Subject: Small folding camera drone

Hello,

We sell travel gear to hikers and families. Many of them ask for a camera drone that they can carry every day, so we would like you to design a folding camera quadcopter. We plan to sell 60,000 a year.

Folded, with its battery and rotors in place, it has to fit our belt pouch, which is 155 x 95 x 70 mm inside. Ready to fly it must weigh less than 250 g, the registration limit in most of our markets. It carries nothing but its own camera.

It should fly for 15 minutes on a charge and have at least twice its own weight in thrust. Users change the battery outdoors without tools. The battery charges from an ordinary USB-C phone charger giving 5 V and 1 A, within three hours.

Unfolding is done by hand. Once open, a knock of 2 N at a motor must not start an arm folding, but nobody should need more than 5 N there to move it.

The camera looks anywhere from level to straight down, also while the drone stands on a flat floor. It sends its picture to a phone over 5 GHz Wi-Fi and records on a microSD card. The drone should notice obstacles ahead, behind and on both sides, and hold its place indoors as well as outdoors. At dusk the pilot must be able to see which way it points.

It will be used in dry weather and light wind, between 0 and 40 °C.

Please send us a proposal.

Kind regards

**Design reasoning**

**What 15 minutes and 250 g ask for**

I plan on a mass of 180 g and size the loads for 195 g, the sum of my piece estimates. Hover then takes 0.195 x 9.81 = 1.9 N, or 0.48 N per rotor.

I allow 32 W in flight, which is 8 Wh for 15 minutes. Two 1.2 Ah lithium polymer cells in series hold 7.4 x 1.2 = 8.9 Wh and weigh 48 g. One large cell could hold the same energy, but at half the voltage my 16 A bursts would become 32 A, too much for small 20 A contacts.

Large rotors save power. These are 113 mm across. With 75 mm rotors the hover power would rise by about half, and the flight would shrink to about 10 minutes.

**Folding 286 mm into a pouch**

Open, the drone measures 272 x 286 mm over its blades, so both arms and blades must fold.

From hinge to the end of the motor seat an arm needs 77 + 10.5 mm. Two arms in line on one flank would take 175 mm, and the pouch has 155. So I stack them. The front arms fold rearward along the upper flanks, and the rear arms fold forward 22.6 mm lower.

This has a price: the front legs hang in the rear arms' way, so the front arms must open first.

One-piece propellers lose as well. Lying along a folded front arm, one would reach 57 mm past its motor and make the package 179 mm long. Each blade therefore has its own pivot, folds back toward the arm's hinge, and is thrown out by its spin.

**Hinges that thrust cannot fold**

The fold axes are vertical, parallel to thrust. A level axis would put 1.3 N x 77 mm = 100 N mm of thrust moment on the lock. A vertical one leaves only the motor's reaction, 14 N mm at most.

Each arm's eye turns on an 8.4 mm post that is held at both ends. Even if I count only the ring between the rear post's notches and its screw well, 6.3 mm outside and 3.95 inside, full thrust causes about 5 MPa. Even doubled by the corner at the post's foot, that is a quarter of the 40 MPa or so at which ABS yields. The 0.2 mm of end play on a 10.4 mm collar lets the motor droop by about 1.5 mm.

An acetal slider in the arm's root is pushed into one of two notches in the post. Its spring has about 22 N/mm: 22 N in the notch and 39 N on the crest, 0.75 mm higher. Each notch lies 1.5° beyond its stop, so the arm is drawn against the stop both open and folded. I estimate 0.29 N m to take it over the crest, or 3.7 N at the motor.

**Rotors and blades**

I buy a 1503 brushless motor of 2,750 rpm/V. At 4 A it gives 4 x 60 / (2π x 2,750) = 0.014 N m. I expect hover at 7,800 rpm and a top speed of 13,000; thrust grows with speed squared, so the reserve is (13,000 / 7,800)² = 2.8.

At top speed a 0.56 g blade, with its centre 24 mm from the rotor's axis, pulls with about 25 N. Acting some 2 mm above the bell, this bends the M1.6 thread root with about 320 MPa. The shoulder screws are therefore class 10.9, with a yield strength of 940 MPa. This leaves out their tightening and the fatigue of the thread root as the speed changes; both have to be worked out before release. The screws bottom on the bell and leave the blade 0.25 mm of end play.

Blades are PA6, which gives where a stiffer plastic would chip. Neighbouring rotors turn against each other, so there are two hands.

**A camera that can look at the floor**

The tilt axis is 14.9 mm above the floor, and the housing's front corner sweeps a radius of 13.2 mm. That leaves 1.7 mm, and it sets the length of the legs and feet.

A 2 g servo turns the camera. If the 6 g camera's centre were 5 mm off the axis, it would need 0.3 mN m; the servo gives 10 continuously. The camera's mount hangs in four silicone grommets to keep out rotor vibration.

**Seeing walls, floor and sky**

Four infrared emitters in a turret on the roof look ahead, behind and to both sides, and fire in turn. One receiver under a light-collecting dome hears all four echoes; four receivers would need more board and wiring. A tube and a foam ring keep direct light from it.

A downward flow camera holds position indoors, and a GPS module under the tail's roof does so outdoors. Two headlights behind a clear band mark the nose.

**A pack that slides out**

The 31 x 77 x 19.2 mm pack lies under the deck and leaves at the tail. Inside, 2.2 mm above the cells is left for swelling. About 5 N on a tab outside the tail lifts its latch. The charging socket is in the pack, so a spare can charge while the drone flies, but the pack must come out to charge.

With two poles in the battery plug, nothing would cut off a hot pack in flight. A third pole between the power blades therefore takes the thermistor's reading to the main board, which lands the drone at 55 °C and doesn't start without a reading. Such cells may usually be discharged up to 60 °C. If the pack has 0.04 ohm, the 4.3 A of hover make 0.75 W in 48 g of cells, or about 1 °C a minute, which leaves some five minutes to land.

**Sixty thousand a year**

At this volume I mould all the rigid plastic pieces, 27 different ones. The body, arms and covers are ABS with walls of mostly 1.0 to 1.2 mm. Windows and lens are polycarbonate. The arms are channels open below, so a plain two-part mould makes each, and a screwed cover closes the section over the wires.

The camera's window is die-cut film, the detent springs are coiled and the blade screws cold headed. Motors, servo, cells and radio modules are bought.

**Wires through a moving joint**

Five wires leave each arm beside its hinge, run round a slack loop and are anchored in a glued sleeve. Opening draws 13 mm from the loop and never works the solder. The main board's plugs have 3, 4, 5, 6 and 7 poles, so none of them fits another's socket.

**Building and repairing it**

Assembly goes from the belly up: modules and rear arms on the lower shell, then the frame with the camera, main board, front arms and finally the roof with its turret. The main board's leads are soldered or plugged while it lies open. With the pack out, six screws from below free the roof. Blades change with a hex key; a new arm needs soldering.

**Check against the brief**

- Volume: moulding suits 60,000 a year; tooling is not costed.
- Pouch: met, 137 x 84 x 60 mm over the pack, motor seats and dome, in 155 x 95 x 70 mm.
- Under 250 g: met by estimate, 180 to 195 g.
- 15 minutes: to be tested. It uses 90% of the cells' energy at 32 W. Near 0 °C they give less, which can eat up the rest: I still need their cold capacity from the maker, and larger cells if it falls short.
- Twice the weight in thrust: 2.8 times on paper, for 3 seconds in any 30, to be tested.
- Arm force of 2 to 5 N: 3.7 N estimated at the crest, to be tested on all four hinges. About 2 N may already lift an arm off its stop, and the spring should then draw it back.
- Battery change without tools: met, about 5 N by hand on the latch's tab frees the pack.
- Charging: 8.9 Wh from 5 W at 80% efficiency takes 2.2 hours; the slow end of the charge is to be tested.
- Camera from level to straight down on a flat floor: met, with 1.7 mm to spare. On grass it can touch.
- Phone picture and microSD card: provided; the radio link is to be tested.
- Obstacles on four sides, and holding place: sensors provided, performance to be tested.
- Direction at dusk: headlights mark the nose; visibility to be tested.
- Light wind, and 0 to 40 °C: to be tested. Charging stops when the cells are too cold or too hot, and in flight the drone lands when they reach 55 °C. At 40 °C a full flight isn't shown: 15 minutes at about 1 °C a minute bring uncooled cells to about 55 °C, even without bursts. The air flow past the pack must be worked out, and cells of lower resistance chosen if it cools too little; then the flight is to be tested.

Other weak spots: the boards stand 16 A only for seconds, a blade of the wrong hand fits any motor, and pulling the pack is the only hard cut of power. The main board therefore lets the rotors exceed 9,500 rpm, where they take about 8 A, for only 3 seconds in any 30. At that speed they still lift (9,500 / 7,800)² = 1.5 times the weight. Whether both boards stay cool enough is to be tested. Bells and blade hubs need a fit that differs by hand, at the cost of a second bell, because a wrong blade can tip the drone over at take-off. This need is missed. A step under the hub won't do: it would have to be almost 2 mm high to keep the screw's thread from catching, and the blade passes less than 1 mm above the bell. Two sizes of screw shoulder and head, on threads of opposite hand, have to be worked out with their hubs and bells. The remote's stop command shuts off all four motor drivers; the power button does too, but like the pack it lies between the turning rotors. In case the remote's link fails, the main board brings the drone down and stops them by itself, so that nobody reaches in. It does so when the drone has kept still for 2 seconds with less than half its weight in thrust, which only the ground allows, or has leaned more than 60° for half a second. Both are to be tested.

**Wrong blades first**

The blades' fit isn't yet in the model that follows, and it holds up its release.

design.py (build123d, millimetres) builds the pieces and their assembly, and ends with product, the parts list, where each made piece names the folder of its shop programs. Its other words: bodies: what moves as one, the first standing still; joins: how the copies of a body hold; joints: a tree, each at 0 in the pose drawn; after: joints that move first; holds_by: the pair that keeps a setting, or hand, or load; stops: copies that meet at the end of a range; followers: pushed along until they touch; springs: their two ends; cables: drawn only; order: each copy with the way it comes from, and how far; show: about six seconds of the product at work; comes_out: pulls right out; limbs: a latch, tab or flap that bends as part of its piece; yearly: how many are made in a year; spec: the ratings, loads, sizes and flows of such a product; drives: what moves each axis; tools: tool points with their payload; balances: it walks, flies, swims or balances. Part 1 of 3:

FILE: design.py
"""Folding camera quadcopter, drawn folded. The nose points to -y, its left side is +x."""

import math
from collections import namedtuple
from functools import cache

from build123d import *


WALL, DRAFT, FINE_DRAFT, PLAY, RUNNING = 1.2, 1.0, 0.6, 0.15, 0.25  # play a side where mouldings meet, and on a diameter that turns
CORNER_R, ROOT_R = WALL / 2, 0.4  # inside corners between walls, and at the roots of ribs and bosses
SHUT_OFF = 3  # lean of an opening's edges, where steel shuts on steel
SCREW_D, PILOT_D, CLEAR_D, BOSS_D, WELL_D, PILOT_DEPTH = 1.7, 1.4, 2.0, 3.6, 3.8, 4.6  # thread-forming screws
SHORT_SCREW, LONG_SCREW, WELL_BOSS_D, SMALL_SCREW_D, SMALL_PILOT_D = 5, 8, 5.8, 1.4, 1.15

# Levels of the body, over a zero that lies STANCE above the floor
STANCE = 3.5
BELLY_Z, LOW_SPLIT, DECK_Z, LEDGE_Z, TOP_SPLIT = 4.2, 13.6, 25, 28.2, 29.4
BOW_Y, TAIL_Y, HIP_Y, HULL_HALF, WAIST_HALF = -31, 66.7, 42, 17.6, 20

# Upper shell: half plans as (x, y, corner radius); the roof as (y, height, droop 30 mm out); the spine as (y, half width at top and foot)
NOSE = [(0, -62.4, 60), (16.5, -60.8, 16), (30, -42, 22), (30, -14, 3), (15.5, 10.5)]
NOSE_LEAN, NOSE_EDGE_R, SPINE_RISE = 4, 1.3, 0.8
ROOF = [(-66, 31.5, 1.5), (-54, 36.2, 2.2), (-42, 38.4, 2.3), (-30, 39.9, 1.9), (-18, 40.9, 2), (-6, 41.4, 1.8), (6, 41.5, 1.5), (18, 41.2, 1.5),
        (30, 40.8, 1.5), (42, 40.3, 1.5), (54, 40.1, 1.5), (66, 40, 1.5), (78, 40, 1.5)]
SPINE = [(-44.8, 12, 15.6), (-30, 18, 22), (-5, 16.8, WAIST_HALF), (20, 16.2, WAIST_HALF), (43, 15, WAIST_HALF), (69, 13, WAIST_HALF)]
SCOOP = [(-55, 11.8, 35.6), (-44.5, 12.8, 36.3)]  # y, half width, floor
SCOOP_RIBS, SCOOP_PITCH, SCOOP_SLOT, RIB = 12, 2.0, 2.4, 0.9
TAIL_STEP_Y, TAIL_DROP, TAIL_EDGE_R, CHANNEL_HALF, CHANNEL_Z, CHANNEL_SLOPE = 42.7, 0.4, 0.9, 6.5, 39.5, 16
TAIL_RIBS, TAIL_PITCH, TAIL_RIB_END, TAIL_RIB_Z = 6, 2.3, 52, 40.2
RING_AT, RING_D, RING_Z, RING_FLOOR = (12, 51.3), 12, 41.6, 39.8
FLANK_VENTS, VENT_WALL_Z = (31.5, 37), 35
VENT_SILL, VENT_SILL_SLOPE = (18.7, 36.9), 40  # a vent's lower edge runs square through the flank
BUTTON_Y, BUTTON_D, BUTTON_Z, BUTTON_SEAT = 15.2, 8, 42, 39.2
BUTTON_TRAVEL, BUTTON_FREE = 0.3, 0.3  # the switch's stroke, and the room over the button's flange that keeps it unpressed

# Middle frame and lower shell
CHIN = [(27.4, [(0, -60.2, 60), (16.5, -59.4, 15), (29.5, -42, 22), (29.7, -14, 3), (15.3, 10.2)]),
        (DECK_Z, [(0, -56, 60), (16.5, -55.6, 12), (27.5, -42, 20), (28, -14, 3), (15, 9)])]
ROTOR_NOOK = [(40, -38.5), (18.6, -38.5, 2), (18.6, -31), (17, -25), (17, 14), (40, 14)]
LOWER_PLAN = [(HULL_HALF, BOW_Y, 3), (HULL_HALF, 55), (20.8, 55.2), (26.6, 62.4, 1.5), (24.5, TAIL_Y, 2)]
BOW_SLOPE = [(-23, BELLY_Z), (BOW_Y, 10.5)]
SHELL_SCREWS = [(23, -42.6, 29.8), (13.8, -27, 33.3), (12, 62, 33.2)]  # with the height of the head's seat
BELLY_SCREW, FEET, PAD_H = (12, -8), [(11, 1.5), (11, 55)], 1.5
KEEL_Y, KEEL_HALF, KEEL_Z = -10, 8.2, 0  # an air duct under the battery, in which its runners and latch slide
BOARD_Z, BOARD_T, BOARD_SCREWS = 29, 1.0, [(9, -19), (9, 36)]
BOARD_SCREW_LENGTH = 4  # the points stay inside the deck, clear of the battery
BOARD_PLAN = [(12.5, -22.5, 1.5), (12.5, -9.5, 1), (16, -6, 1), (16, 39.5, 1.5)]
GUIDE_RIBS, RIM_LIPS, LENS_PEG = (4, 20, 36), (8, 26), (6, -58.1)
DECK_OPENINGS = [(-6.2, 6.2, -29, -12, 2), (-8, 8, -15, -8, 2), (-4.5, 4.5, -12, -1, 1.5)]  # for air and leads
BELLY_VENTS, BELLY_VENT, BOW_VENTS, BOW_VENT = range(-4, 44, 4), (10, 1.6), range(-3, 10, 4), (2.4, 7)
PARTITION, RISER_X, WIRE_SLOT = (15.85, 16.75), 17.8, (43.4, 50)  # the wall between the battery and a rear arm's wires, and their way up
GPS_Y, GPS_Z, GPS_SIZE = 52.5, 28, 18
VIDEO_Y, VIDEO_Z, VIDEO_SCREWS, FLOW_Y = -18, 12.4, [(-12, -21.8), (-12, -14.2)], -18.5
VIDEO_PLUGS, SHIELD_H, SINK, SINK_X, SINK_FINS = (-6, 4), 3, (24, 12, 6), 3, 9
FLOW_PLUG_X, FLOW_PLUG_W = -1, 3.4  # the video module's socket for the flow camera's ribbon

# Headlights
LENS_TOP, LENS_FOOT = [(0, 31.5), (11, 31.7), (30, 34.4)], [(0, 29), (10, 29), (17, 26.4), (30, 26.4)]
LENS_TIP, LENS_TIP_TURN, LAMP_AT, LAMP_TURN = (25.2, -49.2), 55, (20.6, -54.6, 29.7), 48
LAMP_RIM = [(7.5, 4.3, -2.6), (5.9, 4, -0.6), (4.5, 3.1, 0.4)]  # ovals as (half width, half height, place along the beam)
LAMP_DISH, LAMP_DOME_R = [(2.9, 1.9, -0.1), (4.2, 2.8, 0.45)], 3.5
LAMP_BOARD, LAMP_BACK = (9, 7, 0.8), 5.4

# Arms: drawn about the hinge, the beam along +y, outboard +x, the root's underside on z = 0
Arm = namedtuple("Arm", "pivot z way offset lean motor step ramp dip tab fold")
FRONT = Arm(pivot=(22, -17), z=29.6, way=1, offset=9.4, lean=27, motor=(9.6, 76.7), step=21, ramp=(24, 30.5), dip=3.3, tab=44.3, fold=118)
REAR = Arm(pivot=(23, 49.5), z=7, way=-1, offset=6, lean=22, motor=(7, 78.8), step=14.5, ramp=(16.5, 24.5), dip=2.8, tab=42.2, fold=122)
ARM_HALF, ARM_WALL, ROOT_H, ROOT_PLATE, KNEE_R, CROWN_H, BLEND_R = 5.1, 1.1, 6.4, 1.5, 40, 10.4, 4
EYE_R, POST_D, POST_HOLLOW, POST_DRAFT, THRUST_D = 5.6, 8.4, 4.2, 0.8, 10.4
HINGE_FIT, HINGE_GAP, END_PLAY, SPIGOT, POST_ROOT_R, BORE_LEAD = 0.2, 0.2, 0.2, 1.2, 0.5, 0.4
ROOT_RIB, ROOT_RIB_PAST, ROOT_WEBS, RELIEF_FROM = (1.6, 2.9), 4, (7.2, 10.4), 10
WIRE_LANE, ROOT_LANE, GATE, SLEEVE = -2.8, -3.45, (1.7, 7.5), (1.7, 3.7, 4)
SEAT_R, SEAT_FOOT, SEAT_TOP, SEAT_CHAMFER, MOTOR_Z, BUMP_AT, BUMP_R, BUMP_TOP = 10.5, -1.3, 6.7, 0.5, 5.1, 7.2, 6, 5.4
TAB_LENGTH, TAB_H, LEG_AT, LEG_D, LEG_FOOT_D, ARM_LAMP_BACK = 7.6, 4.2, 6.5, 9.2, 7.4, 23
COVER_START, GATE_FLAT, LEG_PLATE, LEG_SCREW_R, LEG_SCREW_TURN = 5.9, 0.4, 1.8, 6.4, 68

# Arm detents: a spring drives an acetal slider into one of the post's two notches. Each notch lies a little past its stop, so the arm
# is drawn against the stop. The spring gives 22 N there and 39 N on the crest: 0.29 N m, or 3.7 N at the motor, moves the arm
NOTCH_DEPTH, NOTCH_FLANK, NOTCH_PAST, NOTCH_RIM_R = 1.05, 40, 1.5, 0.5
NOSE_W, NOSE_R, SLIDER_W, SLIDER_PLAY, SLIDER_PIN_D = 2.5, 0.6, 3.5, 0.1, 1.9
SLIDER_SHOULDER, SLIDER_BACK, SLIDER_RANGE, DETENT_AIM = 6, 7.5, (-0.4, 1), 13  # along the root from the hinge
SPRING_WIRE, SPRING_D, SPRING_COILS, SPRING_FREE, SPRING_FITTED = 0.7, 3.5, 5, 8, 7
SPRING_SEAT, DETENT_Z = SLIDER_BACK + SPRING_FITTED, (ARM_WALL + ROOT_H - ROOT_PLATE) / 2 + 0.05

# Motors and blades; a blade's rows are (radius, leading edge y, z, trailing edge y, z, thickness)
BELL_D, BELL_FOOT, MOTOR_H, MOTOR_SCREW_R, PIVOT_R = 18, 2.5, 9.5, 5, 4.7
HUB_D, HUB_H, HUB_FLOOR, SHOULDER_D, SHOULDER_H, BLADE_THREAD = 5.6, 6.1, 3.3, 2.5, 3.55, 1.6
BLADE = [(1, 1.9, 4.3, -1.9, 1.3, 1.5), (6.1, 3.1, 5.3, -4.1, 0.8, 1.3), (11.2, 4.3, 5.7, -5.7, 0.6, 1.1), (16.3, 4.9, 5.5, -6.4, 0.3, 1.0),
         (21.4, 4.9, 4.9, -6.4, 0, 0.95), (26.5, 4.7, 4.1, -6.1, -0.2, 0.9),
         (31.6, 4.3, 3.3, -5.7, -0.3, 0.85), (36.7, 3.9, 2.5, -5.1, -0.4, 0.8), (41.8, 3.4, 1.8, -4.5, -0.4, 0.75), (46.9, 2.9, 1.3, -3.9, -0.5, 0.7),
         (52, 2.3, 0.9, -2.6, -0.5, 0.7)]
BLADE_EDGE, BLADE_CAMBER, THREAD_RELIEF = 0.6, 0.05, 0.4
ROTOR_TURN, BLADE_TOE = {FRONT: 3, REAR: 34}, {FRONT: {1: 2.7, -1: 2.7}, REAR: {1: 5, -1: -1.5}}  # folded, for the outer (1) and the inner blade

# Camera: drawn about its tilt axis
TILT_Y, TILT_Z, TILT_RANGE = -46.5, 11.4, 90
CAMERA_PLAN = [(11.7, -7.7, 3), (11.7, 7.7, 3), (-11.7, 7.7, 3), (-11.7, -3.3, 1.5), (-7.5, -7.7, 1.5)]
WINDOW_PLAN = [(9.4, -5.7, 1.5), (9.4, 5.7, 1.5), (-4.6, 5.7, 0.8), (-7.3, -3.7, 0.8), (-5.7, -5.7, 0.8)]
CAMERA_FRONT, CAMERA_BACK, BEZEL_R, WINDOW_DEPTH, WINDOW_T, LENS_D, CUT_PLAY = 11.2, 6, 0.6, 1.3, 0.5, 5.6, 0.3
TRUNNION_D, CAMERA_SCREWS = 5.6, [(-6.4, 4.7), (-6.4, -4.4)]
SERVO, SERVO_FACE, SERVO_FRONT, SERVO_RIBS = (11.8, 13.4, 6.2), 10.2, 3.2, (1.5, 7.5)
HORN_X, HORN, HORN_WALL = 13.4, (1.4, 6, 3), 1.1
CHEEK_IN, CHEEK_OUT, CHEEK_R, CHEEK_WELL, CHEEK_PEG = 12, 19.3, 8.8, (15.2, 5.6), (15.2, -6)
DAMPERS, DAMPER_D, DAMPER_NECK, DAMPER_LIP = [(15.2, -42.6), (15.2, -35.2)], 4.8, 3.6, 1.2
EYELET_D, EYELET_BORE, EYELET_FLANGE = 2.4, 1.8, (4.6, 0.3)

# Turret: drawn about its middle, at the body's heights
TURRET_Y, TURRET_PLAN, POD_PLAN, NECK_PLAN = -14.3, (12.3, 15.3, 6.5), (15.3, 5.8, 2.8), (11, 8.2, 3.5)
SOCKET_Z, TURRET_FOOT, TURRET_SPLIT, TURRET_TOP, TURRET_CROWN, TURRET_EDGE_R, NECK_SEAM_Y = 40.1, 46.4, 50.6, 54.2, 0.8, 0.4, -4
EYE_D, EYE_NECK, DOME_D, DIMPLE_D, DIMPLE_HALF_ANGLE = 6, 3.2, 5.4, 2, 35
PIPE_D, DOME_FLAT, BAFFLE, BAFFLE_GAP, LIGHT_SEAL_T, EMITTER_AT = 3.6, 3.1, (7.3, 9.3), 0.7, 1, 11
TURRET_BOARD_Z, TURRET_BOARD_TOP, TURRET_SCREWS, NECK_SCREW = 48.6, 49.4, [(5.2, -10), (-5.2, 10)], 8.3

# Battery: two pouch cells 752860 in a case that slides in from the tail
PACK_Y, PACK_Z, PACK, PACK_WALL, CELL = -2.2, 5.6, (31, 77, 19.2), 1.0, (28, 60, 7.5)
PACK_CORNER_R, PACK_EDGE_R = 1.8, 1.5 * PACK_WALL
PACK_SPLIT, CONTACT_Z, BLADE_PITCH, PACK_BOARD, PACK_BOARD_Y = 15.1, 14.5, 5, (28, 16, 0.8), 4.2
CELL_Y, CELL_Z = 39, PACK_Z + PACK_WALL
SWELL_ROOM = PACK[2] - 2 * PACK_WALL - 2 * CELL[2]  # a seventh of the stack, taken up by soft foam
PLUG_Y, GRIP_RIBS, GRIP_H, GRIP_REACH = PACK_Y - 0.3, (68.2, 70.2, 72.2), 0.6, 7.5
USB, USB_MOUTH, CHARGE_LAMP_X = (8.94, 3.2, 6.8), 15.1, -6.6  # USB Type-C receptacle
# The latch is a tongue under the pack; 5 N on its tab, outside the tail, lifts the barb out of the keel
TONGUE_ROOT, TONGUE_TIP, TONGUE_HALF, TONGUE_Z, TONGUE_T = 49.5, 73.5, 6.5, 1.4, (1.7, 1.4)
BARB_Y, BARB_HALF, BARB, LATCH_PLAY, LATCH_LIFT = 63.6, 4, 1.0, 0.3, 5.5

SIDES = (1, -1)


def slope(angle):
    return math.tan(math.radians(angle))


def turned(x, y, angle):
    c, s = math.cos(math.radians(angle)), math.sin(math.radians(angle))
    return x * c - y * s, x * s + y * c


def between(rows, at, column=1):
    """Straight-line value of a table's column at a value of its first."""
    a, b = next(((a, b) for a, b in zip(rows, rows[1:]) if at <= b[0]), rows[-2:])
    return a[column] + (b[column] - a[column]) * (at - a[0]) / (b[0] - a[0])


def both(half):
    """A symmetric outline from its +x half."""
    return [*half, *((-p[0], *p[1:]) for p in reversed(half) if p[0])]


def sided(points, side):
    return [(side * p[0], *p[1:]) for p in points]


def pairs(points):
    return [p for side in SIDES for p in sided(points, side)]


def oblong(x0, x1, y0, y1, r=0):
    return [(x0, y0, r), (x1, y0, r), (x1, y1, r), (x0, y1, r)]


def centred(half_x, half_y, r=0):
    return oblong(-half_x, half_x, -half_y, half_y, r)


def outline(points, z=0.0, inset=0.0):
    """A closed wire through corners (x, y) or (x, y, radius), set in by inset."""
    if sum(a[0] * b[1] - a[1] * b[0] for a, b in zip(points, [*points[1:], points[0]])) < 0:
        points = points[::-1]
    spots, corners = [Vector(p[0], p[1], z) for p in points], []
    for k, p in enumerate(points):
        a, b = (spots[k] - spots[k - 1]).normalized(), (spots[(k + 1) % len(spots)] - spots[k]).normalized()
        corner = spots[k] + Vector(-a.Y - b.Y, a.X + b.X) * (inset / (1 + a.dot(b)))
        turn = math.atan2(a.cross(b).Z, a.dot(b))
        if len(p) > 2 and p[2]:
            r = max(p[2] - math.copysign(1, turn) * inset, 0.2)
            reach = r * math.tan(abs(turn) / 2)
            corners.append((corner - a * reach, corner + (b - a).normalized() * (math.hypot(r, reach) - r), corner + b * reach))
        else:
            corners.append((corner,))
    edges = []
    for here, after in zip(corners, [*corners[1:], corners[0]]):
        edges += [Edge.make_three_point_arc(*here)] if len(here) == 3 else []
        edges.append(Edge.make_line(here[-1], after[0]))
    return Wire(edges)


def slab(points, z0, z1, draft=DRAFT, inset=0.0):
    """An outline drawn from z0 to z1, narrowing by the draft on its way."""
    with BuildPart() as feature:
        with BuildSketch(Plane.XY.offset(z0)):
            add(Face(outline(points, inset=inset)))
        if draft:
            with BuildSketch(Plane.XY.offset(z1)):
                add(Face(outline(points, inset=inset + abs(z1 - z0) * slope(draft))))
            loft(ruled=True)
        else:
            extrude(amount=z1 - z0)
    return feature.solid()


def peg(x, y, z0, z1, d, draft=DRAFT):
    """A round boss or core pin, d across at z0, narrowing toward z1."""
    plane, height = Plane((x, y, z0), x_dir=(1, 0, 0), z_dir=(0, 0, z1 - z0)), abs(z1 - z0)
    return Solid.make_cone(d / 2, d / 2 - height * slope(draft), height, plane) if draft else Solid.make_cylinder(d / 2, height, plane)


def block(x0, x1, y0, y1, z0, z1):
    return Solid.make_box(abs(x1 - x0), abs(y1 - y0), abs(z1 - z0), Plane((min(x0, x1), min(y0, y1), min(z0, z1))))


def across(points, x0, x1):
    """A side outline (y, z) drawn along x."""
    return Plane.YZ * slab(points, x0, x1, 0)


def fore(shape):
    """Stands a shape up: its y becomes the height and its z points forward."""
    return Plane.XZ * shape


def spun(profile):
    """A solid of revolution about z from a profile (radius, z)."""
    with BuildPart() as feature:
        with BuildSketch(Plane.XZ):
            add(Face(outline(profile)))
        revolve(axis=Axis.Z)
    return feature.solid()


def one(shape):
    return max(shape.solids(), key=lambda solid: solid.volume)


def edges_at(shape, z):
    """The edges of a shape that lie at height z."""
    return [edge for edge in shape.edges() if all(abs((edge @ t).Z - z) < 1e-4 for t in (0, 0.5, 1))]


def rounded(shape, way, radius=CORNER_R):
    """A block or room with the edges round its top (1) or its bottom (-1) rounded."""
    solid = one(shape)
    return solid.fillet(radius, solid.faces().sort_by(Axis.Z)[-1 if way > 0 else 0].edges())


def footed(shape, z, radius=ROOT_R):
    """A rib, boss or wall that is rounded into the floor or roof at height z, in which its nearer end lies."""
    half = 200
    plate = block(-half, half, -half, half, z, z + math.copysign(20, z - shape.bounding_box().center().Z))
    joined = one(plate + shape)
    return one(joined.fillet(radius, [edge for edge in edges_at(joined, z) if edge.length < half]) - plate)


def mirrored(shape):
    with BuildPart() as piece:
        add(shape)
        mirror(about=Plane.YZ, mode=Mode.REPLACE)
    return piece.part


# ---------------------------------------------------------------- arms

def on_body(arm, side, points):
    """Points of an arm's plan, in the body's plan."""
    return [(side * (arm.pivot[0] + p[0]), arm.pivot[1] + arm.way * p[1], *p[2:]) for p in points]


def on_root(arm, along, out, opened=False):
    """A point so far along the straight root and so far outboard of its middle."""
    return turned(out, along, -arm.lean - arm.fold * opened)


def arm_line(arm, s):
    """Place and heading of the arm's middle line at a length s from the hinge."""
    lean = math.radians(arm.lean)
    reach = KNEE_R * math.tan(lean / 2)
    straight, knee_y = arm.offset / math.sin(lean) - reach, arm.offset / math.tan(lean) + reach
    if s <= straight:
        return *on_root(arm, s, 0), arm.lean
    left = lean - (s - straight) / KNEE_R
    if left > 0:
        return arm.offset - KNEE_R * (1 - math.cos(left)), knee_y - KNEE_R * math.sin(left), math.degrees(left)
    return arm.offset, knee_y - KNEE_R * left, 0


def beside(arm, s, out):
    """A point so far outboard of the arm's middle line."""
    x, y, heading = arm_line(arm, s)
    dx, dy = turned(out, 0, -heading)
    return x + dx, y + dy


def band(arm, start, end, inner, outer):
    """A strip of the plan that follows the arm's middle line."""
    count = math.ceil((end - start) / 4)
    lengths = [start + (end - start) * k / count for k in range(count + 1)]
    return [*(beside(arm, s, outer) for s in lengths), *(beside(arm, s, inner) for s in lengths[::-1])]


def arm_plan(arm, start, half):
    """The plan from a place on the root to the motor, so far to each side of the middle line."""
    knee, bend, y = arm.offset / slope(arm.lean), half * slope(arm.lean / 2), arm.motor[1]
    return [on_root(arm, start, half), (arm.offset + half, knee - bend, KNEE_R + half), (arm.offset + half, y), (arm.offset - half, y),
            (arm.offset - half, knee + bend, KNEE_R - half), on_root(arm, start, -half)]


def underside(arm):
    return [(-20, 0), (arm.ramp[0], 0), (arm.ramp[1], -arm.dip), (arm.motor[1] - SEAT_R, SEAT_FOOT), (110, SEAT_FOOT)]


def under_arm(arm, lift=0.0):
    """All that lies below the arm's lower edge."""
    return across([*((y, z + lift) for y, z in underside(arm)), (110, -60), (-20, -60)], -30, 45)


@cache
def beam(arm, inset=0.0):
    """The arm's round-backed beam, from the hinge into the motor seat."""
    crown = [(0, 8.4, 4.4), (arm.step, CROWN_H, 4.9), (arm.step + 15, CROWN_H - 0.3, 4.8), (arm.motor[1], 7, 3.4)]
    start, end, sections = -1.0 if inset else 0.0, arm.motor[1] - 3, []
    for k in range(15):
        x, y, heading = arm_line(arm, start + (end - start) * k / 14)
        top, shoulder, foot = between(crown, y) - inset, between(crown, y, 2), -5 - inset
        low, high = (ARM_HALF - inset - z * slope(DRAFT) for z in (foot, shoulder))
        rise = top - shoulder
        back = Edge.make_spline([(high, 0, shoulder), (0.76 * high, 0, shoulder + 0.68 * rise), (0, 0, top),
                                 (-0.76 * high, 0, shoulder + 0.68 * rise), (-high, 0, shoulder)],
                                [(-0.05, 0, 1), (-0.05, 0, -1)])
        sides = Wire.make_polygon([(-high, 0, shoulder), (-low, 0, foot), (low, 0, foot), (high, 0, shoulder)], close=False)
        sections.append(Pos(x, y) * Rot(0, 0, -heading) * Wire([back, *sides.edges()]))
    return Solid.make_loft(sections)


def over_root(arm, top, back=0.0):
    """What is cut from the beam's back to leave the root flat."""
    return across([(-10, top), (arm.step + back, top), (arm.step + back + 1.2, top + 6), (-10, top + 6)], -20, 30)


def bump_plan(arm):
    """The motor seat's nose, which takes a blade guard."""
    x, y = arm.motor
    lean = math.asin((SEAT_R - 0.3 - BUMP_R) / BUMP_AT)
    tip, foot = BUMP_AT + BUMP_R / math.sin(lean), 4.5
    half = (tip - foot) * math.tan(lean)
    return [(x + half - 1, y + 1), (x + half, y + foot), (x, y + tip, BUMP_R), (x - half, y + foot), (x - half + 1, y + 1)]


def seat_blends(arm):
    """Round the corners where the beam's flanks run into the motor seat, and fade out toward its back."""
    (x, y), blends = arm.motor, []
    for way in SIDES:
        cx = arm.offset + way * (ARM_HALF + BLEND_R)
        cy = y - math.sqrt((SEAT_R + BLEND_R) ** 2 - (cx - x) ** 2)
        wheel = Pos(cx, cy) * Rot(0, 0, 90 - 90 * way) * spun([(0, -3), (BLEND_R + 0.05, -3), (BLEND_R + 0.2, 3), (BLEND_R + 2, 6), (0, 6)])
        blends.append(one(slab([(cx, cy), (x, y), (arm.offset, cy)], -2, 5.6, 0) - wheel))
    return blends


def cover_screws(arm):
    return [(arm.offset, y) for y in (arm.ramp[1] + 4, arm.motor[1] - 14)]


def leg_screws():
    """Either side of a leg; with the nearer cover screw they hold it on three points."""
    return [tuple(a + b for a, b in zip(FRONT.motor, turned(0, LEG_SCREW_R, way * LEG_SCREW_TURN))) for way in SIDES]


def motor_screws():
    return [turned(0, MOTOR_SCREW_R, 120 * k) for k in range(3)]


def cover_seat(arm, y):
    """Height at which the cover's boss meets the arm's."""
    return between(underside(arm), y) + 2.6


def tab_notch(arm, inset=0.0):
    low = between(underside(arm), arm.tab)
    return across([(arm.tab + way * (TAB_LENGTH / 2 - inset + flare), z) for way, flare,
                   z in ((-1, 0.4, low - 3), (1, 0.4, low - 3), (1, 0, low + TAB_H - inset), (-1, 0, low + TAB_H - inset))], arm.offset - 8,
                  arm.offset + 8)


def wire_gate(arm):
    """The gap in the root's inboard wall through which the wires leave."""
    return slab([on_root(arm, along, out) for out, along, _ in oblong(-8, -3, *GATE)], -1, ROOT_H - ROOT_PLATE, SHUT_OFF)


def arm_room(arm, inset=ARM_WALL):
    x, y = arm.motor
    top = ROOT_H - ROOT_PLATE * inset / ARM_WALL
    channel = beam(arm, inset) - over_root(arm, top, inset) - peg(x, y, MOTOR_Z - inset, 15, BELL_D + 1.4 + 2 * inset, 0)
    if inset == ARM_WALL:
        # Under the root's flat back, where the arm bends most, the corners are rounded
        root = rounded(slab(arm_plan(arm, -1, ARM_HALF - inset + 0.07), -6, top), 1, ARM_WALL / 2)
        channel = channel - block(-20, 30, -20, arm.step + inset, -9, 20) + (root & block(-20, 30, -20, arm.step + inset + 1, -9, 20))
    return [one(channel), rounded(peg(x, y, -6, MOTOR_Z - inset, 2 * (SEAT_R - inset + 0.08)), 1),
            rounded(slab(bump_plan(arm), -6, MOTOR_Z - inset - 0.3, inset=inset - 0.08), 1)]


def guard_notch(arm, more=0.0):
    x, y = arm.motor
    return slab(oblong(x - 2.3, x + 2.3, y + BUMP_AT + BUMP_R - 1.3, y + 20), 1.2 - more, 8, -2, inset=-more)


def on_detent(arm, along, out=0.0, turn=0.0):
    """A point so far along the detent's channel, which runs from the hinge toward the arm's middle line."""
    return turned(out, along, -math.degrees(math.atan2(*arm_line(arm, DETENT_AIM)[:2])) - turn)


def detent_strip(arm, start, end, wide):
    return [on_detent(arm, along, out) for out, along, _ in oblong(-wide / 2, wide / 2, start, end)]


def root_ribs(arm):
    """Two ribs carry the arm's bending into the eye and flank the detent; two webs back the wall where it meets the stop."""
    inner, outer = ROOT_RIB
    plans = [*(band(arm, 3, arm.step + ROOT_RIB_PAST, way * inner, way * outer) for way in SIDES),
             detent_strip(arm, 3, SLIDER_SHOULDER, SLIDER_W + 1), detent_strip(arm, SPRING_SEAT - 0.3, SPRING_SEAT + WALL, SLIDER_W + 1),
             *(band(arm, s - 0.55, s + 0.55, outer - 0.3, ARM_HALF - 0.6) for s in ROOT_WEBS)]
    inside = beam(arm, ARM_WALL / 2) - over_root(arm, ROOT_H - ROOT_PLATE / 2, ARM_WALL / 2)
    ribs, under_plate = [slab(plan, 0, CROWN_H, -0.5) for plan in plans], block(-20, 30, 0, arm.step + 1, -1, CROWN_H)
    roots = [footed(rib & block(-20, 30, 0, 40, 0, ROOT_H), ROOT_H - ROOT_PLATE) & under_plate for rib in ribs[:2]]
    return [*(one(rib & inside) for rib in ribs), *roots]


def detent_room(arm):
    """The slider's window in the eye, the channel behind it, and the seat of the cover's tongue that closes it."""
    top = ROOT_H - ROOT_PLATE
    return [slab(detent_strip(arm, 3, SLIDER_SHOULDER, NOSE_W + 2 * SLIDER_PLAY), top, -1, -0.5),
            slab(detent_strip(arm, SLIDER_SHOULDER + SLIDER_RANGE[0], SPRING_SEAT, SLIDER_W + 2 * SLIDER_PLAY), top, -1, -0.5),
            slab(band(arm, RELIEF_FROM, arm.step + ROOT_RIB_PAST + 1, ROOT_LANE, ROOT_RIB[0] + 0.1), ARM_WALL, -1, 0)]


@cache
def arm_body(arm):
    x, y = arm.motor
    with BuildPart() as piece:
        add(beam(arm) - over_root(arm, ROOT_H) - peg(x, y, SEAT_TOP - 0.3, 15, BELL_D + 1.4, -DRAFT))
        rim = SEAT_R - (SEAT_TOP - SEAT_FOOT) * slope(DRAFT)
        add([Pos(x, y) * spun([(0, SEAT_FOOT), (SEAT_R, SEAT_FOOT), (rim, SEAT_TOP - SEAT_CHAMFER), (rim - SEAT_CHAMFER, SEAT_TOP), (0, SEAT_TOP)]),
             slab(bump_plan(arm), SEAT_FOOT, BUMP_TOP), *seat_blends(arm), peg(0, 0, 0, ROOT_H, 2 * EYE_R, FINE_DRAFT)])
        add(under_arm(arm), mode=Mode.SUBTRACT)
        channel, seat, nose = arm_room(arm)
        eye = peg(0, 0, ROOT_H, -7, 2 * EYE_R - 0.15, FINE_DRAFT)
        add([one(channel - eye), seat, nose - guard_notch(arm, 1.0), one(wire_gate(arm) - eye)], mode=Mode.SUBTRACT)
        add([guard_notch(arm), tab_notch(arm), peg(x, y, MOTOR_Z, SEAT_TOP + 1, BELL_D - 1.8, -DRAFT)], mode=Mode.SUBTRACT)
        # The hinge's bore tapers as its post does, and has a lead-in
        add(root_ribs(arm))
        bore = (POST_D + HINGE_FIT) / 2
        add([spun([(0, 0), (bore + BORE_LEAD, 0), (bore, BORE_LEAD), (bore - ROOT_H * slope(POST_DRAFT), ROOT_H), (0, ROOT_H)]),
             *detent_room(arm)], mode=Mode.SUBTRACT)
        # Cover bosses, motor screw holes, shaft and lead holes
        for bx, by in cover_screws(arm):
            roof = max(hit[0].Z for hit in beam(arm).find_intersection_points(Axis((bx, by, 0), (0, 0, 1))))
            add(peg(bx, by, cover_seat(arm, by), roof - 0.7, BOSS_D, -FINE_DRAFT))
            add(peg(bx, by, cover_seat(arm, by), cover_seat(arm, by) + PILOT_DEPTH, PILOT_D, FINE_DRAFT), mode=Mode.SUBTRACT)
        for bx, by in leg_screws() if arm is FRONT else []:
            add(footed(peg(bx, by, SEAT_FOOT + LEG_PLATE, MOTOR_Z - 0.6, BOSS_D - 0.1, -FINE_DRAFT), MOTOR_Z - ARM_WALL))
            add(peg(bx, by, SEAT_FOOT + LEG_PLATE, MOTOR_Z + 0.1, PILOT_D, FINE_DRAFT), mode=Mode.SUBTRACT)
        add([*(peg(x + dx, y + dy, 0, SEAT_TOP, 1.8, 0) for dx, dy in motor_screws()), peg(x, y, 0, SEAT_TOP, 3.6, 0),
             slab(oblong(x - 1.6, x + 1.6, y - 7.6, y - 4.6, 1), 2, SEAT_TOP, 0)], mode=Mode.SUBTRACT)
    return piece.part


def leg(inset=0.0):
    foot = -FRONT.z - STANCE
    taper = math.degrees(math.atan((LEG_D - LEG_FOOT_D) / 2 / (SEAT_FOOT - foot)))
    return peg(FRONT.motor[0], FRONT.motor[1] + LEG_AT, SEAT_FOOT + 1.6 * inset, foot + inset, LEG_D - 2 * inset, taper)


@cache
def cover_body(arm):
    """The plate that closes an arm from below, with a tab in each side wall and a status lamp's seat."""
    x, y = arm.motor
    half = ARM_HALF - ARM_WALL - PLAY
    plan = arm_plan(arm, COVER_START, half)
    lamp_y = y - ARM_LAMP_BACK
    tabs = [slab(oblong(*sorted((arm.offset + way * (half - 0.02), arm.offset + way * (ARM_HALF - 0.05))), arm.tab - 6, arm.tab + 6), -4, 4, 0.6)
            for way in SIDES]
    with BuildPart() as piece:
        add([slab(plan, -5, 3, 0), peg(x, y, -5, 3, 2 * (SEAT_R - ARM_WALL - PLAY), 0), slab(bump_plan(arm), -5, 3, 0, ARM_WALL + PLAY),
             tab_notch(arm, PLAY) & block(arm.offset - ARM_HALF + 0.2, arm.offset + ARM_HALF - 0.2, 0, y, -6, 6)])
        # At the root only a tongue under the detent and the wires is left; a flat on the rim takes the gate's stub
        ribbed = [band(arm, 2, end + 2 * PLAY, way * (ROOT_RIB[0] - PLAY), way * 7) for way, end in ((1, arm.step + ROOT_RIB_PAST), (-1, RELIEF_FROM))]
        add([guard_notch(arm, 1.0 + PLAY), *(slab(plan, -6, 4, 0) for plan in ribbed),
             block(x + SEAT_R - ARM_WALL - PLAY - GATE_FLAT, x + 20, y - 4, y + 4, -6, 4)], mode=Mode.SUBTRACT)
        thick = [under_arm(arm, LEG_PLATE) & block(-30, 45, cover_screws(arm)[1][1], 110, -9, 9)] if arm is FRONT else []
        add(under_arm(arm, ARM_WALL) + thick, mode=Mode.INTERSECT)
        add([tab & tab_notch(arm, PLAY) for tab in tabs])
        add([*(peg(bx, by, -4, cover_seat(arm, by), WELL_BOSS_D - 0.1, 0) for bx, by in cover_screws(arm)),
             peg(arm.offset, lamp_y, -4, lamp_seat(arm), 5, 0)])
        add(under_arm(arm), mode=Mode.SUBTRACT)
        for bx, by in cover_screws(arm):
            add([peg(bx, by, -5, 3, CLEAR_D, 0), peg(bx, by, -5, cover_seat(arm, by) - WALL, WELL_D, 0)], mode=Mode.SUBTRACT)
        add(peg(arm.offset, lamp_y, -5, 5, 3.1, 0), mode=Mode.SUBTRACT)
        if arm is FRONT:
            add(leg())
            fillet(piece.edges().sort_by(Axis.Z)[0], 0.5)
            add(leg(WALL), mode=Mode.SUBTRACT)
            for bx, by in leg_screws():
                add([peg(bx, by, -5, 3, CLEAR_D, 0), peg(bx, by, -2, SEAT_FOOT + LEG_PLATE - WALL, WELL_D - 0.2, 0)], mode=Mode.SUBTRACT)
        else:
            add([peg(x + dx, y + dy, SEAT_FOOT + 0.5, MOTOR_Z - ARM_WALL, 2) for dx, dy in (turned(0, 7.6, turn) for turn in (-60, 60))])
    return piece.part


def lamp_seat(arm):
    return between(underside(arm), arm.motor[1] - ARM_LAMP_BACK) + 3


def make_front_arm_left():
    return arm_body(FRONT)


def make_front_arm_right():
    return mirrored(arm_body(FRONT))


def make_rear_arm_left():
    return mirrored(arm_body(REAR))


def make_rear_arm_right():
    return arm_body(REAR)


def make_leg_cover_left():
    return cover_body(FRONT)


def make_leg_cover_right():
    return mirrored(cover_body(FRONT))


def make_arm_cover_left():
    return mirrored(cover_body(REAR))


def make_arm_cover_right():
    return cover_body(REAR)


def hinge_post(arm, side, top):
    """A post on the collar that the eye stands on, with a notch for the folded and one for the open arm."""
    r, height, apex = POST_D / 2, top - arm.z, POST_D / 2 - NOTCH_DEPTH
    with BuildSketch() as plan:
        Circle(r)
        for turn in (-NOTCH_PAST, arm.fold + NOTCH_PAST):
            vee = [on_detent(arm, apex + abs(out) * slope(NOTCH_FLANK), out, turn) for out in (-2, 0, 2)]
            add(Face(outline([(side * x, arm.way * y) for x, y in vee])), mode=Mode.SUBTRACT)
        fillet([v for v in plan.vertices() if math.hypot(v.X, v.Y) > r - 0.1 and abs(v.Y) > 0.1], NOTCH_RIM_R)
    foot, tip = plan.face().outer_wire(), r - height * slope(POST_DRAFT)
    with BuildPart() as post:
        add(Solid.make_loft([foot, Pos(0, 0, height) * foot.scale(tip / r)], True))
        add(spun([(0, 0), (tip + 1, 0), (tip + 1, height - 1.4), (tip - 0.4, height), (0, height)]), mode=Mode.INTERSECT)
        add(peg(0, 0, -HINGE_GAP - 0.3, 0, THRUST_D, 0))
        fillet([edge for edge in edges_at(post.part, 0) if (edge @ 0.5).length < r + 0.1], POST_ROOT_R)
    return Pos(side * arm.pivot[0], arm.pivot[1], arm.z) * post.part


def make_detent_slider():
    """Drawn from the hinge along y, resting on one flank of a notch; its pin guides the spring and ends the stroke."""
    apex = POST_D / 2 - NOTCH_DEPTH + POST_D / 2 * slope(NOTCH_PAST) * slope(NOTCH_FLANK)
    nose, half = both([(0, apex, NOSE_R), (NOSE_W / 2, apex + NOSE_W / 2 * slope(NOTCH_FLANK)), (NOSE_W / 2, SLIDER_BACK - 0.5)]), SLIDER_W / 2
    with BuildPart() as slider:
        add([slab(nose, half, 0.35 - half, 0), slab(nose, 0.35 - half, -half, 45), block(-half, half, SLIDER_SHOULDER, SLIDER_BACK, -half, half)])
        add(fore(peg(0, 0, -SLIDER_BACK, SLIDER_RANGE[1] - SPRING_SEAT, SLIDER_PIN_D, 0)))
    return slider.part


def make_detent_spring():
    with BuildPart() as spring:
        with BuildSketch():
            Circle(SPRING_D / 2)
            Circle(SPRING_D / 2 - SPRING_WIRE, mode=Mode.SUBTRACT)
        extrude(amount=SPRING_FITTED)
    return spring.part


def rest_pad(arm, side, top, foot, root):
    """A rib on the flank against which the folded arm's motor seat comes to rest."""
    x, y = arm.pivot[0] + arm.motor[0] - SEAT_R, arm.pivot[1] + arm.way * arm.motor[1]
    return slab(sided(oblong(root, x, y - 0.6, y + 0.6), side), top, foot, -DRAFT * arm.way)


def make_wire_sleeve():
    """Shrunk round an arm's five wires and glued into the body, so that folding never works on the solder."""
    wide, high, long = SLEEVE
    with BuildPart() as sleeve:
        with BuildSketch(Plane.XZ):
            RectangleRounded(wide, high, 0.4)
            SlotOverall(high - 0.5, wide - 0.7, rotation=90, mode=Mode.SUBTRACT)
        extrude(amount=long / 2, both=True)
    return sleeve.part


# ---------------------------------------------------------------- rotors

def blade_line(row, share, lift=0.0):
    """A point of a blade section, from the trailing edge (0) to the leading edge (1); lift is -1 on the face and 1 on the back."""
    r, lead_y, lead_z, trail_y, trail_z, thick = row
    belly = 4 * share * (1 - share)
    z = trail_z + (lead_z - trail_z) * share + BLADE_CAMBER * (lead_y - trail_y) * belly
    stretch = math.hypot(1, (lead_z - trail_z) / (lead_y - trail_y))
    return Vector(r, trail_y + (lead_y - trail_y) * share, z + lift * stretch * (BLADE_EDGE + (thick - BLADE_EDGE) * belly * (0.6 + 0.8 * share)) / 2)


def blade_section(row):
    back, face = ([blade_line(row, k / 4, lift) for k in range(5)] for lift in (1, -1))
    return Wire([Edge.make_spline(back), Edge.make_line(back[-1], face[-1]), Edge.make_spline(face[::-1]), Edge.make_line(face[0], back[0])])


@cache
def make_blade_ccw():
    with BuildPart() as blade:
        add(spun([(0, 0), (HUB_D / 2 - 0.05, 0), (HUB_D / 2, 3), (HUB_D / 2 - 0.05, HUB_H), (0, HUB_H)]))
        add(Solid.make_loft([blade_section(row) for row in BLADE]))
        add([peg(0, 0, -1, HUB_H, SHOULDER_D + RUNNING, 0), peg(0, 0, HUB_FLOOR, HUB_H + 1, 3.8, -FINE_DRAFT)], mode=Mode.SUBTRACT)
    return blade.part


def make_blade_cw():
    with BuildPart() as blade:
        add(make_blade_ccw())
        mirror(about=Plane.XZ, mode=Mode.REPLACE)
    return blade.part


BLADE_SCREW = [(0, -2), (BLADE_THREAD / 2, -2), (BLADE_THREAD / 2, 0), (SHOULDER_D / 2, 0), (SHOULDER_D / 2, SHOULDER_H), (1.75, SHOULDER_H),
               (1.75, SHOULDER_H + 1.3), (1.55, SHOULDER_H + 1.5), (0, SHOULDER_H + 1.5)]
BLADE_SCREW_KEY, BLADE_SCREW_SOCKET = 1.5, 1.0


def make_blade_screw():
    """M1.6 shoulder screw of class 10.9: it bottoms on the bell and leaves the blade free."""
    with BuildPart() as screw:
        add(spun(BLADE_SCREW))
        with BuildSketch(Plane.XY.offset(BLADE_SCREW[-1][1])):
            RegularPolygon(BLADE_SCREW_KEY / 2, 6, major_radius=False)
        extrude(amount=-BLADE_SCREW_SOCKET, mode=Mode.SUBTRACT)
    return screw.part


def make_motor_stator():
    """Base, bearing tube and nine-tooth stack of a 1503 outrunner."""
    with BuildPart() as stator:
        add(spun([(2, 0), (7.9, 0), (7.9, 2.2), (2.8, 2.2), (2.8, 7.1), (2, 7.1)]))
        with BuildSketch(Plane.XY.offset(3.3)):
            Circle(7.5)
            Circle(6.8, mode=Mode.SUBTRACT)
            with PolarLocations(7.2, 9, 20):
                Rectangle(2, 1, mode=Mode.SUBTRACT)
            with PolarLocations(4.8, 9):
                Rectangle(4.4, 1.2)
        extrude(amount=3)
        add([*(peg(x, y, 0, 2.2, 1.6, 0) for x, y in motor_screws()), block(-1.5, 1.5, -8, -4.6, 0, 2.2)], mode=Mode.SUBTRACT)
    return stator.part


def make_motor_winding():
    """Nine coils and their links."""
    with BuildPart() as winding:
        with BuildSketch(Plane.YZ.offset(3.9)) as coil:
            with Locations((0, 4.8)):
                RectangleRounded(2.6, 4.4, 0.9)
                Rectangle(1.2, 3, mode=Mode.SUBTRACT)
        single = extrude(coil.sketch, 2.6, mode=Mode.PRIVATE)
        with PolarLocations(0, 9):
            add(single)
        add(spun([(3.3, 6.4), (4.2, 6.4), (4.2, 6.9), (3.3, 6.9)]))
    return winding.part


def make_motor_bearing():
    """Ball bearing 681X, 1.5 x 4 x 2."""
    with BuildPart() as bearing:
        add(spun([(0.75, 0), (2, 0), (2, 2), (0.75, 2)]))
    return bearing.part


def make_motor_bell():
    """Bell with twelve magnets, shaft and clip, two tapped holes for the blades and four balancing holes."""
    r = BELL_D / 2
    with BuildPart() as bell:
        add(spun([(0, 0.2), (1.3, 0.2), (1.3, 0.7), (0.75, 0.7), (0.75, 7.1), (1.2, 7.1), (1.2, 7.5), (r - 0.4, 7.5), (r - 0.4, BELL_FOOT),
                  (r, BELL_FOOT), (r, MOTOR_H - 0.5), (r - 0.5, MOTOR_H), (0, MOTOR_H)]))
        with Locations((0, 0, 4.8)), PolarLocations(8.15, 12):
            Box(1, 3.2, 3.6)
        add([*(peg(way * PIVOT_R, 0, z, MOTOR_H, d, 0) for way in SIDES for z,
               d in ((7.5, BLADE_THREAD), (MOTOR_H - THREAD_RELIEF, BLADE_THREAD + 0.1))),
             *(peg(0, way * at, 7.5, MOTOR_H, 1.2, 0) for way in SIDES for at in (4.2, 6.6))], mode=Mode.SUBTRACT)
    return bell.part


# ---------------------------------------------------------------- body

def roof_z(x, y):
    return between(ROOF, y) - between(ROOF, y, 2) * (x / 30) ** 2


@cache
def roof(lift):
    """All that lies under the roof, raised by lift."""
    sections = []
    for y, z, droop in ROOF:
        edge = z + lift - droop * (36 / 30) ** 2
        sides = Wire.make_polygon([(-36, y, edge), (-36, y, 20), (36, y, 20), (36, y, edge)], close=False)
        sections.append(Wire([Edge.make_three_point_arc((36, y, edge), (0, y, z + lift), (-36, y, edge)), *sides.edges()]))
    return Solid.make_loft(sections)


def spine(inset):
    """The raised middle of the roof, which runs out into the waist and the tail."""
    sections, foot_z, knee_z = [], TOP_SPLIT - inset, 32
    for k, (y, top, foot) in enumerate(SPINE):
        z, y = roof_z(top, y) + SPINE_RISE, y + (0 if k else inset)
        flank = [(foot - inset - 0.1, knee_z), (foot - 0.32 * (foot - top) - 1.05 * inset, knee_z + 0.62 * (z - knee_z)),
                 (top - 1.2 - 1.2 * inset, z + 1.5)]
        left, right = ([Vector(side * x, y, h) for x, h in flank] for side in SIDES)
        sole = Wire.make_polygon([right[0], (inset - foot, y, foot_z), (foot - inset, y, foot_z), left[0]], close=False)
        sections.append(Wire([Edge.make_three_point_arc(*left), Edge.make_line(left[2], right[2]), Edge.make_three_point_arc(*right[::-1]),
                              *sole.edges()]))
    behind = across([(TAIL_Y - inset + 0.3, 19.4), (TAIL_Y - inset - 0.6, 49.4), (80, 49.4), (80, 19.4)], -30, 30)
    return one((Solid.make_loft(sections, True) & roof(SPINE_RISE - inset)) - behind)


def scoop(more=0.0):
    """The air scoop in the nose."""
    sections = []
    for way, (y, half, floor) in zip((-1, 1), SCOOP):
        y, half, floor = y + way * more, half + more, floor - more - (0.3 * more if way < 0 else 0)
        sides = Wire.make_polygon([(-half, y, floor - 0.35), (-half - 4, y, floor + 4), (half + 4, y, floor + 4),
                                   (half, y, floor - 0.35)], close=False)
        sections.append(Wire([Edge.make_three_point_arc((half, y, floor - 0.35), (0, y, floor), (-half, y, floor - 0.35)), *sides.edges()]))
    return Solid.make_loft(sections, True)


def channel(more=0.0):
    """The shallow trough that runs out of the tail."""
    z = CHANNEL_Z - more
    return fore(slab(both([(CHANNEL_HALF, z), (CHANNEL_HALF + 12, z + 12 * slope(CHANNEL_SLOPE))]), more - TAIL_STEP_Y, -75, 0))


def turret_socket(more=0.0):
    return Pos(0, TURRET_Y) * rounded(slab(centred(*NECK_PLAN), SOCKET_Z - more, 45, -DRAFT, -PLAY - more), -1)


@cache
def hood():
    """The nose's outer body above the parting."""
    with BuildPart() as nose:
        add(slab(both(NOSE), TOP_SPLIT, 44, NOSE_LEAN) & roof(0))
        fillet([edge for edge in nose.faces().sort_by(Axis.Z)[-1].edges() if edge.center().Y < 9], NOSE_EDGE_R)
    return nose.part


@cache
def upper_room(inset=WALL):
    with BuildPart() as room:
        nose = slab(both(NOSE), TOP_SPLIT - inset, 44, NOSE_LEAN, inset * (1 - slope(NOSE_LEAN))) & roof(-inset)
        add([rounded(nose, 1), rounded(spine(inset), 1)] if inset == WALL else [nose, spine(inset)])
        add([scoop(inset), channel(inset), turret_socket(inset), *(peg(x, y, RING_FLOOR - inset, 45, RING_D - 2, 0) for x, y in pairs([RING_AT]))],
            mode=Mode.SUBTRACT)
    return room.part


def arm_slot(side):
    """The opening under a shoulder, in which a front arm swings."""
    plan = [on_root(FRONT, 4, ARM_HALF + 0.2, True), on_root(FRONT, 30, ARM_HALF + 0.2, True), (20, 15), on_root(FRONT, 17, -ARM_HALF - 1.5),
            on_root(FRONT, 0, -ARM_HALF - 1.5)]
    return slab(on_body(FRONT, side, plan), FRONT.z + ROOT_H + END_PLAY, TOP_SPLIT - 1, -3)


def flank_vents():
    """Two slanted pockets in each flank; their sills fall inward, so that the wall ends in a full edge."""
    x, z = VENT_SILL
    sill = [*((x + out, z + out * slope(VENT_SILL_SLOPE)) for out in (-5, 2)), (x + 2, 30), (x - 5, 30)]
    return [slab(sided([(15.9, y), (19.3, y + 2.5), (19.3, y + 6.2), (15.9, y + 3.7)], side), 34, 44, -SHUT_OFF)
            - fore(slab(sided(sill, side), -25, -50, 0)) for side in SIDES for y in FLANK_VENTS]


def lens_end(side, inset=0.0):
    """All that lies beyond one pointed end of the headlight lens."""
    end = across([(-inset, TOP_SPLIT), (-3.4 - inset, TOP_SPLIT + 6), (20, TOP_SPLIT + 6), (20, TOP_SPLIT - 6),
                  (-5.4 - inset, TOP_SPLIT - 6)], -9, 12)
    end = Pos(*LENS_TIP) * Rot(0, 0, LENS_TIP_TURN - 90) * end
    return end if side > 0 else end.mirror(Plane.YZ)


@cache
def lens_window(inset=0.0):
    """The opening for the headlight lens: a band round the nose with a pointed end at each side."""
    return one(fore(slab(both([*LENS_FOOT, *LENS_TOP[::-1]]), 44, 70, 0, inset)) - [lens_end(side, inset) for side in SIDES])

@cache
def make_upper_shell():
    ribs = [(k - (SCOOP_RIBS - 1) / 2) * SCOOP_PITCH for k in range(SCOOP_RIBS)]
    fins = [(k - (TAIL_RIBS - 1) / 2) * TAIL_PITCH for k in range(TAIL_RIBS)]
    scoop_y, _, scoop_z = SCOOP[1]
    with BuildPart() as shell:
        add(spine(0) - (block(-25, 25, TAIL_STEP_Y, 75, 30, 50) - roof(SPINE_RISE - TAIL_DROP)) - channel())
        fillet([edge for edge in shell.faces().sort_by(Axis.Y)[-1].edges() if edge.center().Z > TOP_SPLIT + 0.1], TAIL_EDGE_R)
        add(hood())
        add(scoop(), mode=Mode.SUBTRACT)
        add([peg(x, y, RING_Z, 33, RING_D, -DRAFT) for x, y in pairs([RING_AT])])
        dish = [(0, RING_FLOOR), (RING_D / 2 - 2, RING_FLOOR), (RING_D / 2 - 1.95, RING_FLOOR + 0.4), (RING_D / 2 - 0.6, RING_Z), (0, RING_Z)]
        add([Pos(x, y) * spun(dish) for x, y in pairs([RING_AT])], mode=Mode.SUBTRACT)
        add([*(across([(scoop_y - 2.6, scoop_z - 0.7), (scoop_y + 0.4, scoop_z - 0.7), (scoop_y + 0.4, roof_z(x, scoop_y) + 0.75),
                       (scoop_y - 0.4, roof_z(x, scoop_y) + 0.65)], x - RIB / 2, x + RIB / 2) for x in ribs),
             *(across([(TAIL_STEP_Y - 0.3, CHANNEL_Z - 0.5), (TAIL_RIB_END + 1.5, CHANNEL_Z - 0.5), (TAIL_RIB_END, TAIL_RIB_Z),
                       (TAIL_STEP_Y - 0.3, TAIL_RIB_Z)], x - RIB / 2, x + RIB / 2) for x in fins)])
        add(upper_room(), mode=Mode.SUBTRACT)
        # Air comes in between the scoop's ribs and leaves between the tail's and through the flanks, whose pockets have a back wall
        add([slab(sided(oblong(14.6, 16, FLANK_VENTS[0] - 0.5, FLANK_VENTS[1] + 4.2), side), VENT_WALL_Z, 42, -DRAFT) & upper_room(WALL / 2)
             for side in SIDES])
        add([*(block(a + RIB / 2, b - RIB / 2, scoop_y - 0.2 - SCOOP_SLOT, scoop_y - 0.2, 33, 40) for a, b in zip(ribs, ribs[1:])),
             *(block(a + RIB / 2, b - RIB / 2, TAIL_STEP_Y + 0.3, TAIL_RIB_END + 0.5, 36, 42) for a, b in zip(fins, fins[1:])),
             *flank_vents()], mode=Mode.SUBTRACT)
        add([turret_socket(), lens_window(), *map(arm_slot, SIDES)], mode=Mode.SUBTRACT)
        # Screw bosses, hinge sockets and the button's collar
        thrust_z, post_d = FRONT.z + ROOT_H + END_PLAY, POST_D - 2 * ROOT_H * slope(POST_DRAFT)
        sockets = [Pos(x, y, thrust_z) * spun([(post_d / 2 + 0.25, 0), (THRUST_D / 2, 0), (THRUST_D / 2 + 0.06, 6), (post_d / 2 - 0.05, 6),
                                               (post_d / 2 + 0.02, 0.25)]) for x, y in pairs([FRONT.pivot])]
        add([*(peg(x, y, z + WALL, z + WALL + PILOT_DEPTH + 0.6, BOSS_D - 0.2, -FINE_DRAFT) for x, y, z in pairs(SHELL_SCREWS)),
             peg(0, BUTTON_Y, BUTTON_SEAT, BUTTON_Z - 0.5, BUTTON_D + 2.4, -DRAFT)])
        fillet([edge for edge in shell.edges(Select.NEW) if edge.center().Y < TAIL_STEP_Y], ROOT_R)
        add([socket & upper_room(WALL / 2) for socket in sockets])
        add([*(peg(x, y, z + WALL, z + WALL + PILOT_DEPTH, PILOT_D, FINE_DRAFT) for x, y, z in pairs(SHELL_SCREWS)),
             peg(0, BUTTON_Y, 38, 44, BUTTON_D + 0.4, 0),
             *(peg(side * NECK_SCREW, TURRET_Y, 37, 42, CLEAR_D, 0) for side in SIDES), Pos(0, TURRET_Y) * slab(centred(4.6, 2.6, 1), 37, 42, 0)],
            mode=Mode.SUBTRACT)
    return shell.part


@cache
def chin(inset=0.0):
    """The nose's outer body below the parting; with inset, the room in it."""
    (mid_z, mid), (low_z, low) = CHIN
    return Solid.make_loft([outline(both(low), low_z + inset, inset * 0.6), outline(both(mid), mid_z + inset * 0.45, inset * 1.1),
                            outline(both(NOSE), TOP_SPLIT + inset * 0.1, inset)], True)


def hull_plan(front, rear, half, r=3):
    return both([(half, front, r), (half, rear, r)])


def tray(inset=WALL):
    """The room above the deck."""
    nose = chin(inset) - [slab(sided(ROTOR_NOOK, side), 32, 24, -DRAFT, -inset + 0.1) for side in SIDES]
    rooms = [nose, slab(hull_plan(BOW_Y, HIP_Y + 8, HULL_HALF), TOP_SPLIT + 1, DECK_Z + inset, inset=inset - 0.2),
             slab(hull_plan(HIP_Y, TAIL_Y, WAIST_HALF, 2), TOP_SPLIT + 1, DECK_Z + inset, inset=inset)]
    return [rounded(room, -1) for room in rooms]


def buttress(side, inset=0.0):
    """The corner behind a rear hinge."""
    foot = [(15, 54), *LOWER_PLAN[2:], (15, TAIL_Y)]
    head = [(15, 54.5), (19.3, 55.6), (19.6, 62.4, 1.5), (19.4, TAIL_Y - 0.4, 2), (15, TAIL_Y - 0.4)]
    return Solid.make_loft([outline(sided(foot, side), LOW_SPLIT - inset * 0.1, inset), outline(sided(head, side), DECK_Z - 1 - inset, inset)], True)


def bay(inset=WALL):
    """The room under the deck."""
    return [rounded(slab(hull_plan(BOW_Y, HIP_Y + 8, HULL_HALF), LOW_SPLIT - 1, DECK_Z + WALL - inset, 0.6, inset - 0.1), 1),
            rounded(slab(hull_plan(HIP_Y, TAIL_Y + 0.2, WAIST_HALF + 0.2, 2.3), LOW_SPLIT - 1, DECK_Z + WALL - inset, inset=inset), 1),
            *(buttress(side, inset) for side in SIDES)]


def battery_door(z0, z1):
    """The opening at the tail for the battery."""
    return slab(oblong(-PACK[0] / 2 - 0.3, PACK[0] / 2 + 0.3, 60, 75), z0, z1, -3)


def skirt_gaps():
    """Openings in the middle frame's skirt: for the battery, the microSD card, the camera's leads and the cooling air."""
    wide, high = BOW_VENT
    return [battery_door(DECK_Z, LOW_SPLIT - 1), slab(oblong(14, 22, VIDEO_Y - 6, VIDEO_Y + 6), LOW_SPLIT + 1.7, LOW_SPLIT - 1, -3),
            slab(oblong(-10.6, -6.4, BOW_Y - 2, BOW_Y + 4), LOW_SPLIT + 3.4, LOW_SPLIT - 1, -3),
            *(slab(oblong(x - wide / 2, x + wide / 2, BOW_Y - 2, BOW_Y + 4), LOW_SPLIT - 1, LOW_SPLIT + high, SHUT_OFF) for x in BOW_VENTS)]


def bay_ribs(z, end):
    """From the parting z to the bay's floor or roof: the battery's guides and forward stops, and the partitions."""
    (x, y), guide = BELLY_SCREW, PACK[0] / 2 + 0.25
    rib = lambda plan, side: slab(sided(plan, side), z, end + math.copysign(0.5, end - z), -0.5)
    return [*(rib(oblong(guide, 17, at, at + 1), side) for side in SIDES for at in GUIDE_RIBS),
            *(footed(rib(plan, side), end) for side in SIDES
              for plan in (oblong(x - WALL / 2, x + WALL / 2, y + 1, PACK_Y), oblong(*PARTITION, HIP_Y - 2, 58)))]


def before_hips():
    """All that lies ahead of the frame's wider tail."""
    return across([(HIP_Y - 1, TOP_SPLIT), (HIP_Y - 0.1, LOW_SPLIT - 1), (-90, LOW_SPLIT - 1), (-90, TOP_SPLIT)], -60, 60)


def shelf_plan(side):
    """The lug above a rear hinge."""
    x, y = REAR.pivot
    return sided([(18.9, HIP_Y + 0.5), (x + 5.6, HIP_Y + 0.5, 5), (x + 5.6, y + 4, 8), (25, 61), (18.9, 57)], side)


def gusset(side, y):
    """A rib from the flank to a rear hinge's lug."""
    profile = sided([(19, LOW_SPLIT), (27, LOW_SPLIT), (27, LOW_SPLIT + 1.8), (19, LOW_SPLIT + 6.4)], side)
    return slab(sided(oblong(19.5, 27, y - WALL / 2, y + WALL / 2), side), LOW_SPLIT + 1, LOW_SPLIT + 6) & fore(slab(profile, -40, -60, 0))


def lamp_place(side):
    """Frame of a headlight: z along its beam, y up."""
    x, y, z = LAMP_AT
    ahead = Vector(side * math.sin(math.radians(LAMP_TURN)), -math.cos(math.radians(LAMP_TURN)), 0)
    return Location(Plane((side * x, y, z), x_dir=Vector(0, 0, 1).cross(ahead), z_dir=ahead))


def lamp_holders(side):
    """Two slotted posts for a headlight board."""
    wide, _, thick = LAMP_BOARD
    spot = lambda along, out: tuple((lamp_place(side) * Pos(along, 0, out - LAMP_BACK)).position)[:2]
    posts = [slab([spot(way * a, o) for a,
                   o in ((wide / 2 - 0.8, -1), (wide / 2 + 1.2, -1), (wide / 2 + 1.2, thick + 1), (wide / 2 - 0.8, thick + 1))], LEDGE_Z + 1,
                  DECK_Z + 0.6, -0.5) for way in SIDES]
    return posts, slab([spot(a, o) for a,
                        o in ((-wide / 2 - 0.2, -0.1), (wide / 2 + 0.2, -0.1), (wide / 2 + 0.2, thick + 0.1), (-wide / 2 - 0.2, thick + 0.1))],
                       DECK_Z + WALL, TOP_SPLIT + 1, 0)
